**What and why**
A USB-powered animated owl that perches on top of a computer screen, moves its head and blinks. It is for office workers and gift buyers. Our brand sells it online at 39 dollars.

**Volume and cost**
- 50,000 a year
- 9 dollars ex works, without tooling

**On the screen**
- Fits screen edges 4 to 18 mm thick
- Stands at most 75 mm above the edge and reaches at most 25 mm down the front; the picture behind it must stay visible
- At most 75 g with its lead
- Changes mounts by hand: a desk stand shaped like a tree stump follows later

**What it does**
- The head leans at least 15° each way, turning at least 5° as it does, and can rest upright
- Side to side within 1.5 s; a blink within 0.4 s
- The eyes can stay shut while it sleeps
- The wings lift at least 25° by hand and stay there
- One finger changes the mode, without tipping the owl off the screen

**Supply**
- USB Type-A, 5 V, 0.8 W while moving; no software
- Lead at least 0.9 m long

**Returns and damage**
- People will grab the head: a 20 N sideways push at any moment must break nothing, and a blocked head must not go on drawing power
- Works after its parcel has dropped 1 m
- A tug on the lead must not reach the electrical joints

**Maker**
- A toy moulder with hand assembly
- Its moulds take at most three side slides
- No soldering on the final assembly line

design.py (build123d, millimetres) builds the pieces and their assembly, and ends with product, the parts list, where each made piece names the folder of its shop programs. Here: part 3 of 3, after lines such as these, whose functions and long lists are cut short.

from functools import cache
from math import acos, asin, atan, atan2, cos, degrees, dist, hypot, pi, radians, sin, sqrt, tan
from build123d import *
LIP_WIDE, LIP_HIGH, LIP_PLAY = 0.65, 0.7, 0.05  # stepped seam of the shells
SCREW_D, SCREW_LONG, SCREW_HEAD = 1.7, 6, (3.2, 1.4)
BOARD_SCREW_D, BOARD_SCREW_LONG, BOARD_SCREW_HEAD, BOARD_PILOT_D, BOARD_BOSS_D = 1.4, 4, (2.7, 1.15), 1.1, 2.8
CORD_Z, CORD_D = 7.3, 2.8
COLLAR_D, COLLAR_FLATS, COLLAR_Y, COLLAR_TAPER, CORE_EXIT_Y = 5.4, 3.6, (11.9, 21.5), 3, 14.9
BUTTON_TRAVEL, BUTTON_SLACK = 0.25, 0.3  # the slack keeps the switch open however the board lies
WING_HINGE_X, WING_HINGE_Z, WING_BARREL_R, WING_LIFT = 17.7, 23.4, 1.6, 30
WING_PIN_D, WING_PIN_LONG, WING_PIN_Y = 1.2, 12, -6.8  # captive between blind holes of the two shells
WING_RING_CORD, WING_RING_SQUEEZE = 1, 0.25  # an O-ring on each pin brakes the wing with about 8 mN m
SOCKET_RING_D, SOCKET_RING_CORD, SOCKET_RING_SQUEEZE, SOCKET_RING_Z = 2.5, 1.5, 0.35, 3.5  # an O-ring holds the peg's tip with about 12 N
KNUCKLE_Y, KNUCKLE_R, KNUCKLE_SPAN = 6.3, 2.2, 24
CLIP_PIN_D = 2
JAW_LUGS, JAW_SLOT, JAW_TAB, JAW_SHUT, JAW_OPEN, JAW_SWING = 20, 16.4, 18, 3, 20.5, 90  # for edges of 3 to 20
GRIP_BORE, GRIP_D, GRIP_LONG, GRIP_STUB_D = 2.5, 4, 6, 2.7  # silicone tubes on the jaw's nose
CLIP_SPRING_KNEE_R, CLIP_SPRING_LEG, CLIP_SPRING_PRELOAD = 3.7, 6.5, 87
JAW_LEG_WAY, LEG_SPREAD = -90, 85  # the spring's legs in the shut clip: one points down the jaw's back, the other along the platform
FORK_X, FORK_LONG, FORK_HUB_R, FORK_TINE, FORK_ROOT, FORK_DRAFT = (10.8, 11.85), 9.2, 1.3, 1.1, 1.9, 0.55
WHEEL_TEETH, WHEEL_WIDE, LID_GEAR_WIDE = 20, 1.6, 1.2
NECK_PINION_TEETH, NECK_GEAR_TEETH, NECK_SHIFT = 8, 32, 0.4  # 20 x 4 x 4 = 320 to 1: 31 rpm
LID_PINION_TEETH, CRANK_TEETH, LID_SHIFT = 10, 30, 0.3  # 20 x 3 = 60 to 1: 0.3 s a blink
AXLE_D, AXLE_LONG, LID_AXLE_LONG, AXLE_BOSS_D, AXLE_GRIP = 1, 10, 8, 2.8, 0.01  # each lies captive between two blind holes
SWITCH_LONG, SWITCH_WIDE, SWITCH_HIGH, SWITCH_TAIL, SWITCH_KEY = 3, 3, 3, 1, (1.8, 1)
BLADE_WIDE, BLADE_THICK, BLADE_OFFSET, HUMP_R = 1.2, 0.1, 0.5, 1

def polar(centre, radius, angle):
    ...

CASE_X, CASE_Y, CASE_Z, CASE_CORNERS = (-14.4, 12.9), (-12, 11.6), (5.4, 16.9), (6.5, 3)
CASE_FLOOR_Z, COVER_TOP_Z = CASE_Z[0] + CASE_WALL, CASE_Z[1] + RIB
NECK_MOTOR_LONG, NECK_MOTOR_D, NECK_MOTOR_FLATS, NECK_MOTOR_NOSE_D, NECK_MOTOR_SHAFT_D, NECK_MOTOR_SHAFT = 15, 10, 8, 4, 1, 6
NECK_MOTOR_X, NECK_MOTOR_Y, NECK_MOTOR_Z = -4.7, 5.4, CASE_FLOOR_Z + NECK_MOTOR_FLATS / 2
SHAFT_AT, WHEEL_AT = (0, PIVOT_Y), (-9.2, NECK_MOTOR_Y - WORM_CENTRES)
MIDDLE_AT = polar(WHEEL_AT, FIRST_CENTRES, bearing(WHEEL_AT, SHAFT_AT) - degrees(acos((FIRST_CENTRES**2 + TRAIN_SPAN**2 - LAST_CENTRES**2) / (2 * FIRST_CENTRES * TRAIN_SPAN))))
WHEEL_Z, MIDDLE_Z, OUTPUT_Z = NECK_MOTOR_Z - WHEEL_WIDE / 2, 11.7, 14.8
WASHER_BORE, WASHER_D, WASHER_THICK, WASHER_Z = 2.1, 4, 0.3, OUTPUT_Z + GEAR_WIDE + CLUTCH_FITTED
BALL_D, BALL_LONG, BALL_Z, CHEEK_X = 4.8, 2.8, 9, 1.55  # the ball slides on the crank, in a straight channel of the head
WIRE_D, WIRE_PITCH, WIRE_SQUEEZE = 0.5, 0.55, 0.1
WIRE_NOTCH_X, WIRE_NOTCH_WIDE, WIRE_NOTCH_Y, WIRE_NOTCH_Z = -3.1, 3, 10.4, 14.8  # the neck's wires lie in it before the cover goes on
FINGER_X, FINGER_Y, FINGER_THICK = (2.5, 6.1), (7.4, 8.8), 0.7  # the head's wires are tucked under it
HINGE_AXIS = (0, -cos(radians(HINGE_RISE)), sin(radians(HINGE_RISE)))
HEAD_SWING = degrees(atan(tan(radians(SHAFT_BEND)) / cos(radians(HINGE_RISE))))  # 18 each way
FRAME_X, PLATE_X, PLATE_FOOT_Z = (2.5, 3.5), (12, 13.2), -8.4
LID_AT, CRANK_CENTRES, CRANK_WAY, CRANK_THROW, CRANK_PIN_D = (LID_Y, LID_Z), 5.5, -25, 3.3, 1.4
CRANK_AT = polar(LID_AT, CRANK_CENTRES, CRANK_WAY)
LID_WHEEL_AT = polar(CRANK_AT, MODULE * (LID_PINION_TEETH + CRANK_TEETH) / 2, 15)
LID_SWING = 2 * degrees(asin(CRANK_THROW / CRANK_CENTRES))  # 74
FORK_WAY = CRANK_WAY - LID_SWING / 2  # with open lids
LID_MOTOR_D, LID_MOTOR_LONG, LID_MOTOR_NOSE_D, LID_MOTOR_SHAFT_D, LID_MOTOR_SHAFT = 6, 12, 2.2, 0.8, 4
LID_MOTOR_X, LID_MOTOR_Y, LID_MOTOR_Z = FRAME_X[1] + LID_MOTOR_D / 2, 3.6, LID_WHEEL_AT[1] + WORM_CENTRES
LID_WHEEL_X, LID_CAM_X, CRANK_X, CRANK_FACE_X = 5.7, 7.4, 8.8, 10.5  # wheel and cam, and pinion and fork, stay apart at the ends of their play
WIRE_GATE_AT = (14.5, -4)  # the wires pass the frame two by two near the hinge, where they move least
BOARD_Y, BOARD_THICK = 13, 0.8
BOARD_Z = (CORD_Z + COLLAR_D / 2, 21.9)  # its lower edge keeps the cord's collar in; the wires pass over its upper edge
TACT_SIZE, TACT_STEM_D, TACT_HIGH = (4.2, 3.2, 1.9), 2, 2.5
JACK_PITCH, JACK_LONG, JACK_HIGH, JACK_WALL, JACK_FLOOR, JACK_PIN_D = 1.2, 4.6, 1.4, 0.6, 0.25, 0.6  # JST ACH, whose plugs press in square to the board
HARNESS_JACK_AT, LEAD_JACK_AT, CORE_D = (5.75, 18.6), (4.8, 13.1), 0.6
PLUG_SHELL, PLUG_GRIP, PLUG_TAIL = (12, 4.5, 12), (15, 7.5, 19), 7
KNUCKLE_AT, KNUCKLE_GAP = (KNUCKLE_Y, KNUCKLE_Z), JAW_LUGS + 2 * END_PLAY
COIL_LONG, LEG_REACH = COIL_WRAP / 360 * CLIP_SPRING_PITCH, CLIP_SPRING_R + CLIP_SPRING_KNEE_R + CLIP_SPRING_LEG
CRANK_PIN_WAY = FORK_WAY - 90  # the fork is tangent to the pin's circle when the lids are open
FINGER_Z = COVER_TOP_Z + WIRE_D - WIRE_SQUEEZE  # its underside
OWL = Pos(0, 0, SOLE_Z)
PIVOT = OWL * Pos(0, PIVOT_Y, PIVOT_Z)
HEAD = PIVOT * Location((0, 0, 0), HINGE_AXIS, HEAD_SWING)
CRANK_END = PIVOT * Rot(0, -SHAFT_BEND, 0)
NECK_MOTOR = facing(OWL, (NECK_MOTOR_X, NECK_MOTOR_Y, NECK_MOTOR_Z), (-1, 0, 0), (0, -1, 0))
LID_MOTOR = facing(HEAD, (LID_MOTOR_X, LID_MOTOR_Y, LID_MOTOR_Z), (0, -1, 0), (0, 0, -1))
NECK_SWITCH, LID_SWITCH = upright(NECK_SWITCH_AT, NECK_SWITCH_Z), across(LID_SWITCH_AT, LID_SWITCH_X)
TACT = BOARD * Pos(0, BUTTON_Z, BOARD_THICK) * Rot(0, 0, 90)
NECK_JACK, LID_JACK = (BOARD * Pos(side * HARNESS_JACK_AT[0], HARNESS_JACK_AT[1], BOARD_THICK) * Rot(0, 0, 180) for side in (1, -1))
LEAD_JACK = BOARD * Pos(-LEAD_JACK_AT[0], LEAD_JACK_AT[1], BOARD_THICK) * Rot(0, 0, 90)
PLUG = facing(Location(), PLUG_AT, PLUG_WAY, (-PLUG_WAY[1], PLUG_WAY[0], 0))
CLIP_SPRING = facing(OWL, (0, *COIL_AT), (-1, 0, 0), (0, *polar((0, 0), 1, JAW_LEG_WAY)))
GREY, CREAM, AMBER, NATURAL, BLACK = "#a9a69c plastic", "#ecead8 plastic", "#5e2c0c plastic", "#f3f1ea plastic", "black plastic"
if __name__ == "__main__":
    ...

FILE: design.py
    ACETAL = "acetal (POM)"
    SCREW = {"bought": f"TAPPING {SCREW_D}x{SCREW_LONG}"}
    NECK_MOTOR_NAME = "brushed DC motor M20, flat can 8 x 10 x 15, knurled shaft 1, 3 V 0.3 W, 10000 rpm"
    LID_MOTOR_NAME = "coreless motor 6 x 12, knurled shaft 0.8, 3 V 0.2 W, 12000 rpm"
    SWITCH_NAME = "miniature leaf switch with formed cam follower, normally open, contact gap 0.4, 12 V 0.1 A"
    TACT_NAME = "tactile switch 4.2 x 3.2 x 2.5, surface mount, 1.6 N"
    LEAD_NAME = "USB-A lead 1 m, 2 cores, 5 V 1 A, with moulded plug and collar, and a JST ACHR-02V-S plug on its cores"

    def at(frame, *point):
        return [round(v, 4) for v in (frame * Pos(*point)).position]

    def way(frame, *direction):
        return [round(v, 5) for v in (frame * Pos(*direction)).position - frame.position]

    def made(name, material, finish, **more):
        return {name: {"folder": name.lower().replace(" ", "_"), "material": material, "finish": finish, **more}}

    def hinge(name, on, moves, frame, point, axis, **more):
        return {"name": name, "type": "hinge", "on": on, "moves": moves, "at": at(frame, *point), "axis": way(frame, *axis), **more}

    def put(*copies, frame=OWL, side, travel):
        return {"put": list(copies), "from": way(frame, *side), "travel": travel}

    def lead(d, finish, *points):
        return {"d": d, "finish": finish, "through": [[body, at(frame, *point), way(frame, *Vector(heading).normalized())] for body, frame, point, heading in points]}

    UP, DOWN, BACK, FRONT, OUT, IN = (0, 0, 1), (0, 0, -1), (0, 1, 0), (0, -1, 0), (1, 0, 0), (-1, 0, 0)

    def into(jack, poles, k):
        """The mouth of pole k of a plug."""
        return "body", jack, ((k - (poles - 1) / 2) * JACK_PITCH, -JACK_LONG / 2, (JACK_FLOOR + JACK_HIGH) / 2), BACK

    def over_the_board(side, k):
        x = side * HARNESS_JACK_AT[0] + (k - 1.5) * JACK_PITCH
        return [("body", OWL, (x, BOARD_Y, BOARD_Z[1] + 0.7), BACK), into(LID_JACK if side > 0 else NECK_JACK, 4, k)]

    def down_the_neck(k):
        """Through the gate in the frame, down behind the tower, and under the head's rim and the cover's finger."""
        row, layer = (k // 2 - 0.5) * (WIRE_D - WIRE_SQUEEZE / 2), (0.5 - k % 2) * WIRE_D
        lane, (gate_y, gate_z) = (k - 1.5) * WIRE_PITCH, WIRE_GATE_AT
        finger_x, lying_z = sum(FINGER_X) / 2 + 0.45 + lane, COVER_TOP_Z + WIRE_D / 2
        return [*(("head", HEAD, (x, gate_y - WIRE_SQUEEZE / 2 + row, gate_z + layer), IN) for x in FRAME_X[::-1]), ("head", HEAD, (0.7 - layer, gate_y - 0.3 + row, gate_z - 2.2), (0, -0.4, -1)),
                ("head", HEAD, (lane, 8.8, -11.4), (0, -0.7, -0.7)), ("body", OWL, (2 + lane, 3.4, 21), DOWN), ("body", OWL, (finger_x - 0.3, FINGER_Y[0] - 0.8, lying_z), (0.3, 1, 0)),
                ("body", OWL, (finger_x, sum(FINGER_Y) / 2, FINGER_Z - WIRE_D / 2), BACK), ("body", OWL, (finger_x, FINGER_Y[1] + 0.5, lying_z + 0.05), (0, 1, 0.2)), *over_the_board(1, k)]

    def out_of_case(k):
        """Over the motor behind the cover's rib, and up through the notch."""
        lane = (k - 1.5) * WIRE_PITCH
        return [*(("body", OWL, (x, 8 + lane, OVER_MOTOR_Z), IN) for x in (8, 0)), ("body", OWL, (WIRE_NOTCH_X + lane, CASE_Y[1] - 0.2, CASE_Z[1] + 0.4), UP), *over_the_board(-1, k)]

    TAIL_X, TAG_X, OVER_MOTOR_Z = SWITCH_LONG / 2 + SWITCH_TAIL, NECK_MOTOR_X + NECK_MOTOR_LONG + 0.7, WIRE_NOTCH_Z + 0.6
    # Rails: 5 V, 0.5 A from USB through the lead to socket J1 and the resettable fuse F1; 3 V, 0.5 A from the regulator U2 for the motors, one at a time.
    # Neck harness, socket J2: Q1 and the red and black wires to the neck motor; yellow wires from the neck's leaf switch to the controller U1.
    # Head harness, socket J3, through the neck: Q2 and the red and black wires to the lid motor; yellow wires from the lids' leaf switch to U1.
    # The button SW1 is on the board. The worms hold without brakes. U1 cuts a motor whose switch stays unchanged for 3 s; pulling the plug is the only other stop.
    cables = [
        lead(CORD_D, "#e4e2da rubber", ("body", OWL, (0, COLLAR_Y[1], CORD_Z), BACK), ("body", OWL, (0.6, 32.5, -6), (0.05, 0.05, -1)),
             ("body", PLUG, (0, 0, -PLUG_GRIP[2] - PLUG_TAIL), UP)),
        *[lead(CORE_D, colour, ("body", OWL, (side * 0.6 * CORE_D, CORE_EXIT_Y, BOARD_Z[0] - CORE_D), (-0.2, 0, 1)), into(LEAD_JACK, 2, k))
          for side, k, colour in ((1, 0, "red rubber"), (-1, 1, "black rubber"))],
        *[lead(WIRE_D, colour, ("body", OWL, (TAG_X, NECK_MOTOR_Y + side * 2, NECK_MOTOR_Z + 2.1), UP), *out_of_case(k))
          for side, k, colour in ((1, 3, "black rubber"), (-1, 2, "red rubber"))],
        *[lead(WIRE_D, "yellow rubber", ("body", NECK_SWITCH, (TAIL_X - 0.4, side * 2 * BLADE_OFFSET, (SWITCH_HIGH + BLADE_WIDE) / 2), UP),
               ("body", OWL, (9.4 + k * WIRE_PITCH, 1, OVER_MOTOR_Z), BACK), *out_of_case(k))
          for side, k in ((1, 0), (-1, 1))],
        *[lead(WIRE_D, colour, ("head", HEAD, (LID_MOTOR_X + side * 0.6, LID_MOTOR_Y + LID_MOTOR_LONG, LID_MOTOR_Z - 1), (0, 1, -0.5)),
               ("head", HEAD, (LID_MOTOR_X + side * 0.4, 16.2, -1.2), (0, -0.3, -1)), *down_the_neck(k))
          for side, k, colour in ((1, 3, "black rubber"), (-1, 2, "red rubber"))],
        *[lead(WIRE_D, "yellow rubber", ("head", LID_SWITCH, (TAIL_X, side * 2 * BLADE_OFFSET, SWITCH_HIGH / 2), OUT), *down_the_neck(k))
          for side, k in ((1, 0), (-1, 1))],
    ]
    product = {
        "name": "USB animated owl",
        "yearly": 50000,
        "pieces": {
            **made("Front body", "ABS", CREAM),
            **made("Rear body", "ABS", GREY), **made("Left wing", "ABS", GREY), **made("Right wing", "ABS", GREY),
            **made("Feet", "ABS", "#f5a012 plastic"), **made("Button", "ABS", "white plastic"),
            **made("Face shell", "ABS", GREY), **made("Rear head", "ABS", GREY), **made("Beak", "ABS", "#f7dc10 plastic"),
            **made("Left eye", "PC", AMBER), **made("Right eye", "PC", AMBER), **made("Lids", ACETAL, CREAM),
            **made("Clip", "PC", "clear"), **made("Clip jaw", "PC", "clear"), **made("Clip spring", "stainless spring steel 301", "steel", flexible=True),
            **made("Neck case", "PA6", BLACK), **made("Neck cover", "PA6", BLACK),
            **made("Gear frame", ACETAL, NATURAL), **made("Side frame", ACETAL, NATURAL), **made("Gear plate", "ABS", NATURAL),
            **made("Neck worm", ACETAL, NATURAL), **made("Lid worm", ACETAL, NATURAL), **made("Neck wheel", "PA6", NATURAL), **made("Middle gear", "PA6", NATURAL), **made("Output gear", ACETAL, NATURAL),
            **made("Lid wheel", "PA6", NATURAL), **made("Crank gear", "PA6", NATURAL), **made("Clutch hub", ACETAL, NATURAL), **made("Crank ball", "PA6", NATURAL),
            **made("Neck shaft", "stainless spring steel 301", "steel"), **made("Clutch spring", "spring steel", "steel"), **made("Board", "FR4", "green"),
            "Neck motor": {"bought": NECK_MOTOR_NAME, "material": "steel, nickel plated", "finish": "nickel", "grams": 4},
            "Neck rotor": {"bought": NECK_MOTOR_NAME, "material": "steel", "finish": "steel", "grams": 0.11},
            "Lid motor": {"bought": LID_MOTOR_NAME, "material": "steel, nickel plated", "finish": "nickel", "grams": 1.33},
            "Lid rotor": {"bought": LID_MOTOR_NAME, "material": "steel", "finish": "steel", "grams": 0.07},
            "Leaf switch": {"bought": SWITCH_NAME, "material": "PBT", "finish": "black plastic", "grams": 0.08},
            "Switch leaf": {"bought": SWITCH_NAME, "material": "phosphor bronze", "finish": "bronze", "grams": 0.01, "flexible": True},
            "Tact switch": {"bought": TACT_NAME, "material": "PA6", "finish": "steel", "grams": 0.06},
            "Tact stem": {"bought": TACT_NAME, "material": "PA6", "finish": "black plastic", "grams": 0.01},
            "Cord collar": {"bought": LEAD_NAME, "material": "TPE", "finish": "#e4e2da plastic", "grams": 0.2},
            "Plug grip": {"bought": LEAD_NAME, "material": "PVC, with its copper cord", "finish": "#e4e2da plastic", "grams": 18.5},  # the grip weighs 3 g; the rest is the 1 m cord
            "Plug shell": {"bought": LEAD_NAME, "material": "steel, nickel plated", "finish": "nickel", "grams": 1.3},
            "Lead plug": {"bought": LEAD_NAME, "material": "PBT", "finish": "white plastic", "grams": 0.02},
            "Lead socket": {"bought": "JST BM02B-ACHSS socket, 2 poles at 1.2, surface mount, 2 A", "material": "PA6", "finish": "white plastic", "grams": 0.03},

            "Harness plug": {"bought": "JST ACHR-04V-S plug, 4 poles at 1.2, crimped on its wires", "material": "PBT", "finish": "white plastic", "grams": 0.04},
            "Harness socket": {"bought": "JST BM04B-ACHSS socket, 4 poles at 1.2, surface mount, 2 A", "material": "PA6", "finish": "white plastic", "grams": 0.05},
            "Clutch washer": {"bought": f"shim washer {WASHER_BORE} x {WASHER_D} x {WASHER_THICK}", "material": "stainless steel 304", "finish": "steel", "grams": 0.02},
            "Jaw grip": {"bought": f"silicone tube {GRIP_BORE} x {GRIP_D}, cut to {GRIP_LONG}", "material": "silicone", "finish": "white rubber", "grams": 0.05},
            "Axle": {"bought": f"ISO2338 {AXLE_D}x{AXLE_LONG}"}, "Lid axle": {"bought": f"ISO2338 {AXLE_D}x{LID_AXLE_LONG}"},
            "Clip rivet": {"bought": f"RIVET {CLIP_PIN_D}x{KNUCKLE_SPAN}"},  # semi-tubular: its end is rolled over, and its shank doesn't swell in the knuckles
            "Wing pin": {"bought": f"hardened dowel pin {WING_PIN_D} x {WING_PIN_LONG}", "material": "bearing steel 100Cr6, hardened and ground", "finish": "steel", "grams": 0.11},
            "Wing ring": {"bought": f"ORING {WING_PIN_D}x{WING_RING_CORD}"}, "Socket ring": {"bought": f"ORING {SOCKET_RING_D}x{SOCKET_RING_CORD}"},
            "Motor pad": {"bought": "self-adhesive foam pad 4.5 x 2 x 1.5", "material": "PU foam", "finish": "black rubber", "grams": 0.003},
            "Body screw": SCREW, "Case screw": SCREW, "Frame screw": SCREW, "Plate screw": SCREW, "Head screw": SCREW,
            "Board screw": {"bought": f"TAPPING {BOARD_SCREW_D}x{BOARD_SCREW_LONG}"},
        },
        "bodies": {
            "body": ["Clip-1", "Front body-1"],
            "head": ["Gear frame-1", "Side frame-1", "Gear plate-1", "Frame screw-1", "Frame screw-2", "Frame screw-3", "Plate screw-1", "Plate screw-2", "Lid motor-1", "Lid axle-1", "Motor pad-1",
                     "Leaf switch-2", "Switch leaf-2", "Right eye-1", "Left eye-1", "Face shell-1", "Beak-1", "Rear head-1", "Head screw-1", "Head screw-2"],
            "neck crank": ["Neck shaft-1", "Clutch hub-1", "Output gear-1", "Clutch spring-1", "Clutch washer-1"],  # the output gear slips on the hub above 7 mN m
            "crank ball": ["Crank ball-1"], "middle gear": ["Middle gear-1"], "neck wheel": ["Neck wheel-1"], "neck rotor": ["Neck rotor-1", "Neck worm-1"],
            "lids": ["Lids-1"], "lid crank": ["Crank gear-1"], "lid wheel": ["Lid wheel-1"], "lid rotor": ["Lid rotor-1", "Lid worm-1"],
            "left wing": ["Left wing-1", "Wing ring-1"], "right wing": ["Right wing-1", "Wing ring-2"], "jaw": ["Clip jaw-1", "Jaw grip-1", "Jaw grip-2"],
            "button": ["Button-1", "Tact stem-1"],  # the button only lies on the stem, which stays behind in the button's slack
        },
        "joins": [
            ["Feet-1", "Front body-1", "glue"], ["Beak-1", "Face shell-1", "glue"], ["Motor pad-1", "Gear plate-1", "glue"],
            ["Tact switch-1", "Board-1", "solder"], ["Lead socket-1", "Board-1", "solder"], ["Harness socket-1", "Board-1", "solder"], ["Harness socket-2", "Board-1", "solder"],
            ["Lead plug-1", "Lead socket-1", "press"], ["Harness plug-1", "Harness socket-1", "press"], ["Harness plug-2", "Harness socket-2", "press"],
            ["Neck worm-1", "Neck rotor-1", "press"], ["Lid worm-1", "Lid rotor-1", "press"], ["Clutch hub-1", "Neck shaft-1", "press"],
            ["Jaw grip-1", "Clip jaw-1", "press"], ["Jaw grip-2", "Clip jaw-1", "press"], ["Socket ring-1", "Feet-1", "press"],
            ["Clip-1", "Socket ring-1", "press"],  # the owl pulls off its clip by hand
            # Push fits that only hold until the next piece shuts them in
            ["Right eye-1", "Side frame-1", "press"], ["Left eye-1", "Gear frame-1", "press"], ["Leaf switch-1", "Neck case-1", "press"], ["Leaf switch-2", "Gear frame-1", "press"],
            ["Axle-1", "Neck case-1", "press"], ["Axle-2", "Neck case-1", "press"], ["Lid axle-1", "Gear frame-1", "press"], ["Wing pin-1", "Front body-1", "press"], ["Wing pin-2", "Front body-1", "press"],
        ],
        "joints": [
            hinge("neck", "body", "neck crank", OWL, (*SHAFT_AT, OUTPUT_Z), UP),
            hinge("head", "body", "head", PIVOT, (0, 0, 0), HINGE_AXIS, range=[round(-2 * HEAD_SWING - 0.3, 1), 0.3]),
            # The ball is free to turn on the crank as well
            {"name": "crank ball", "type": "slide", "on": "neck crank", "moves": "crank ball", "at": at(CRANK_END, 0, 0, BALL_Z), "axis": way(CRANK_END, *UP), "range": [-0.1, 0.5]},
            hinge("middle gear", "body", "middle gear", OWL, (*MIDDLE_AT, MIDDLE_Z), UP),
            hinge("neck wheel", "body", "neck wheel", OWL, (*WHEEL_AT, NECK_MOTOR_Z), UP),
            hinge("neck rotor", "body", "neck rotor", NECK_MOTOR, (0, 0, 0), UP),
            hinge("blink", "head", "lid crank", HEAD, (CRANK_X, *CRANK_AT), OUT),
            hinge("lids", "head", "lids", HEAD, (0, *LID_AT), OUT, range=[0, round(LID_SWING, 2)]),
            hinge("lid wheel", "head", "lid wheel", HEAD, (LID_MOTOR_X, *LID_WHEEL_AT), OUT),
            hinge("lid rotor", "head", "lid rotor", LID_MOTOR, (0, 0, 0), UP),
            hinge("left wing", "body", "left wing", OWL, (WING_HINGE_X, 0, WING_HINGE_Z), FRONT, range=[0, WING_LIFT], holds_by=["Wing ring-1", "Rear body-1"]),
            hinge("right wing", "body", "right wing", OWL, (-WING_HINGE_X, 0, WING_HINGE_Z), BACK, range=[0, WING_LIFT], holds_by=["Wing ring-2", "Rear body-1"]),
            hinge("jaw", "body", "jaw", OWL, (0, *KNUCKLE_AT), OUT, range=[0, JAW_SWING]),
            {"name": "button", "type": "slide", "on": "body", "moves": "button", "at": at(TACT, 0, 0, TACT_HIGH), "axis": list(FRONT), "range": [-BUTTON_SLACK, BUTTON_TRAVEL]},
        ],
        "stops": [
            {"joint": "left wing", "at": WING_LIFT, "between": ["Left wing-1", "Front body-1"]}, {"joint": "right wing", "at": WING_LIFT, "between": ["Right wing-1", "Front body-1"]},
            {"joint": "jaw", "at": 0, "between": ["Clip jaw-1", "Clip-1"]}, {"joint": "jaw", "at": JAW_SWING, "between": ["Clip jaw-1", "Clip-1"]},
            {"joint": "button", "at": -BUTTON_SLACK, "between": ["Button-1", "Rear body-1"]}, {"joint": "button", "at": BUTTON_TRAVEL, "between": ["Tact stem-1", "Tact switch-1"]},
        ],
        "loops": [
            {"between": ["head", "crank ball"], "type": "slot", "at": at(CRANK_END, 0, 0, BALL_Z), "axis": way(CRANK_END, *UP), "along": way(HEAD, *BACK)},
            {"between": ["lids", "lid crank"], "type": "slot", "at": at(HEAD, sum(FORK_X) / 2, *polar(CRANK_AT, CRANK_THROW, CRANK_PIN_WAY)), "axis": way(HEAD, *OUT), "along": way(HEAD, 0, *polar((0, 0), 1, FORK_WAY))},
        ],
        "couples": [
            {"follows": "middle gear", "drive": "neck", "ratio": -NECK_GEAR_TEETH / NECK_PINION_TEETH, "between": ["Middle gear-1", "Output gear-1"]},
            {"follows": "neck wheel", "drive": "middle gear", "ratio": -NECK_GEAR_TEETH / NECK_PINION_TEETH, "between": ["Neck wheel-1", "Middle gear-1"]},
            {"follows": "neck rotor", "drive": "neck wheel", "ratio": -WHEEL_TEETH, "between": ["Neck worm-1", "Neck wheel-1"]},
            {"follows": "lid wheel", "drive": "blink", "ratio": -CRANK_TEETH / LID_PINION_TEETH, "between": ["Lid wheel-1", "Crank gear-1"]},
            {"follows": "lid rotor", "drive": "lid wheel", "ratio": -WHEEL_TEETH, "between": ["Lid worm-1", "Lid wheel-1"]},
        ],
        "bends": [["Switch leaf-1", "Clutch hub-1"], ["Switch leaf-2", "Crank gear-1"]],
        "springs": [{"copy": "Clip spring-1", "from": ["body", at(CLIP_SPRING * Rot(0, 0, LEG_SPREAD), LEG_REACH, CLIP_SPRING_KNEE_R, COIL_LONG / 2)],
                     "to": ["jaw", at(CLIP_SPRING, LEG_REACH, -CLIP_SPRING_KNEE_R, -COIL_LONG / 2)]}],
        "drives": [
            {"joint": "neck", "by": ["Neck motor-1", "Neck rotor-1"], "rated": 0.003, "peak": 0.007, "speed": 187},
            {"joint": "blink", "by": ["Lid motor-1", "Lid rotor-1"], "rated": 0.0005, "peak": 0.002, "speed": 1200},
        ],
        "cables": cables,
        "order": [
            {"group": "crank", "steps": [
                {"put": ["Neck cover-1"]},
                put("Neck shaft-1", side=UP, travel=32),
                put("Clutch washer-1", side=DOWN, travel=20), put("Clutch spring-1", side=DOWN, travel=20), put("Output gear-1", side=DOWN, travel=15), put("Clutch hub-1", side=DOWN, travel=15)]},
            {"group": "neck motor", "steps": [{"put": ["Neck motor-1", "Neck rotor-1"]}, put("Neck worm-1", side=IN, travel=8)]},
            {"group": "lid motor", "steps": [{"put": ["Lid motor-1", "Lid rotor-1"]}, put("Lid worm-1", frame=HEAD, side=FRONT, travel=8)]},
            {"group": "lid drive", "steps": [
                {"put": ["Gear frame-1"]},
                put("Lid axle-1", frame=HEAD, side=OUT, travel=14),
                put("Left eye-1", frame=HEAD, side=FRONT, travel=8),
                put("Lid wheel-1", frame=HEAD, side=OUT, travel=12),
                put("@lid motor", frame=HEAD, side=OUT, travel=14),
                put("Leaf switch-2", "Switch leaf-2", frame=HEAD, side=OUT, travel=10),
                put("Crank gear-1", frame=HEAD, side=OUT, travel=10)]},
            {"group": "plate", "steps": [{"put": ["Gear plate-1"]}, put("Motor pad-1", frame=HEAD, side=IN, travel=6)]},
            {"group": "feet", "steps": [{"put": ["Feet-1"]}, put("Socket ring-1", side=UP, travel=5)]},
            {"group": "face", "steps": [{"put": ["Face shell-1"]}, put("Beak-1", frame=HEAD, side=FRONT, travel=8)]},
            {"group": "board", "steps": [
                {"put": ["Board-1"]},
                put("Tact switch-1", "Tact stem-1", side=BACK, travel=6), put("Lead socket-1", "Harness socket-1", "Harness socket-2", side=BACK, travel=6)]},
            {"group": "back", "steps": [{"put": ["Rear body-1"]}, put("Button-1", side=FRONT, travel=22)]},
            {"group": "jaw", "steps": [{"put": ["Clip jaw-1"]}, put("Jaw grip-1", side=OUT, travel=8), put("Jaw grip-2", side=IN, travel=8)]},
            {"group": "clip", "steps": [
                {"put": ["Clip-1"]},
                put("@jaw", side=BACK, travel=15), put("Clip spring-1", side=UP, travel=15), put("Clip rivet-1", side=OUT, travel=28)]},
            {"put": ["Neck case-1"]},
            put("Axle-1", "Axle-2", side=UP, travel=14),
            put("Leaf switch-1", "Switch leaf-1", side=UP, travel=14),
            put("Neck wheel-1", side=UP, travel=14), put("@neck motor", side=UP, travel=14), put("Middle gear-1", side=UP, travel=14),
            put("@crank", side=UP, travel=16),
            put("Case screw-1", "Case screw-2", side=UP, travel=10),
            put("Crank ball-1", frame=CRANK_END, side=UP, travel=8),
            put("@lid drive", frame=HEAD, side=OUT, travel=20),
            put("Side frame-1", frame=HEAD, side=IN, travel=20),
            put("Frame screw-1", "Frame screw-2", "Frame screw-3", frame=HEAD, side=IN, travel=20),
            put("Right eye-1", frame=HEAD, side=FRONT, travel=8),
            put("Lids-1", frame=HEAD, side=(0, *polar((0, 0), -1, FORK_WAY)), travel=16),
            put("@plate", frame=HEAD, side=OUT, travel=10),
            put("Plate screw-1", "Plate screw-2", frame=HEAD, side=OUT, travel=10),
            put("@face", frame=HEAD, side=FRONT, travel=25),
            {"put": ["Rear head-1"], "path": [way(HEAD, 0, LIP_HIGH, 0), way(HEAD, 0, 3.5, 5), way(HEAD, 0, 18, 4)]},
            put("Head screw-1", "Head screw-2", frame=HEAD, side=BACK, travel=20),
            put("Front body-1", side=FRONT, travel=28),
            put("Left wing-1", side=OUT, travel=10), put("Right wing-1", side=IN, travel=10),
            put("Wing pin-1", "Wing pin-2", side=BACK, travel=16), put("Wing ring-1", "Wing ring-2", side=BACK, travel=12),
            {"put": ["Cord collar-1"], "path": [[0, 0, 7], [0, 15, 0]]},
            put("@board", side=BACK, travel=15),
            put("Board screw-1", "Board screw-2", side=BACK, travel=15),
            put("Lead plug-1", "Harness plug-1", "Harness plug-2", side=BACK, travel=4),
            put("@back", side=BACK, travel=28),
            put("Body screw-1", "Body screw-2", side=BACK, travel=20),
            put("@feet", side=DOWN, travel=10),
            put("@clip", side=DOWN, travel=10),
            put("Plug grip-1", "Plug shell-1", side=BACK, travel=20),  # they come with the collar, on the cord
        ],
        "show": [
            {"move": {"blink": -720}, "seconds": 0.8, "steady": True},
            {"move": {"neck": -180}, "seconds": 1.6},
            {"move": {"blink": round(LID_SWING - 900)}, "seconds": 0.3},
            {"move": {"neck": -360}, "seconds": 1.6},
            {"move": {"blink": -1080}, "seconds": 0.6},
            {"move": {"neck": -720}, "seconds": 2, "steady": True},
        ],
        "stands": False, "mounted": ["Clip-1"],
        # The mass is an estimate: head 14 g, body 26 g, clip 5 g and the 1 m lead 20 g. One motor runs at a time, at 0.15 A from the port.
        "spec": {"grams": 65, "volts": 5, "watts": 0.8},
    }
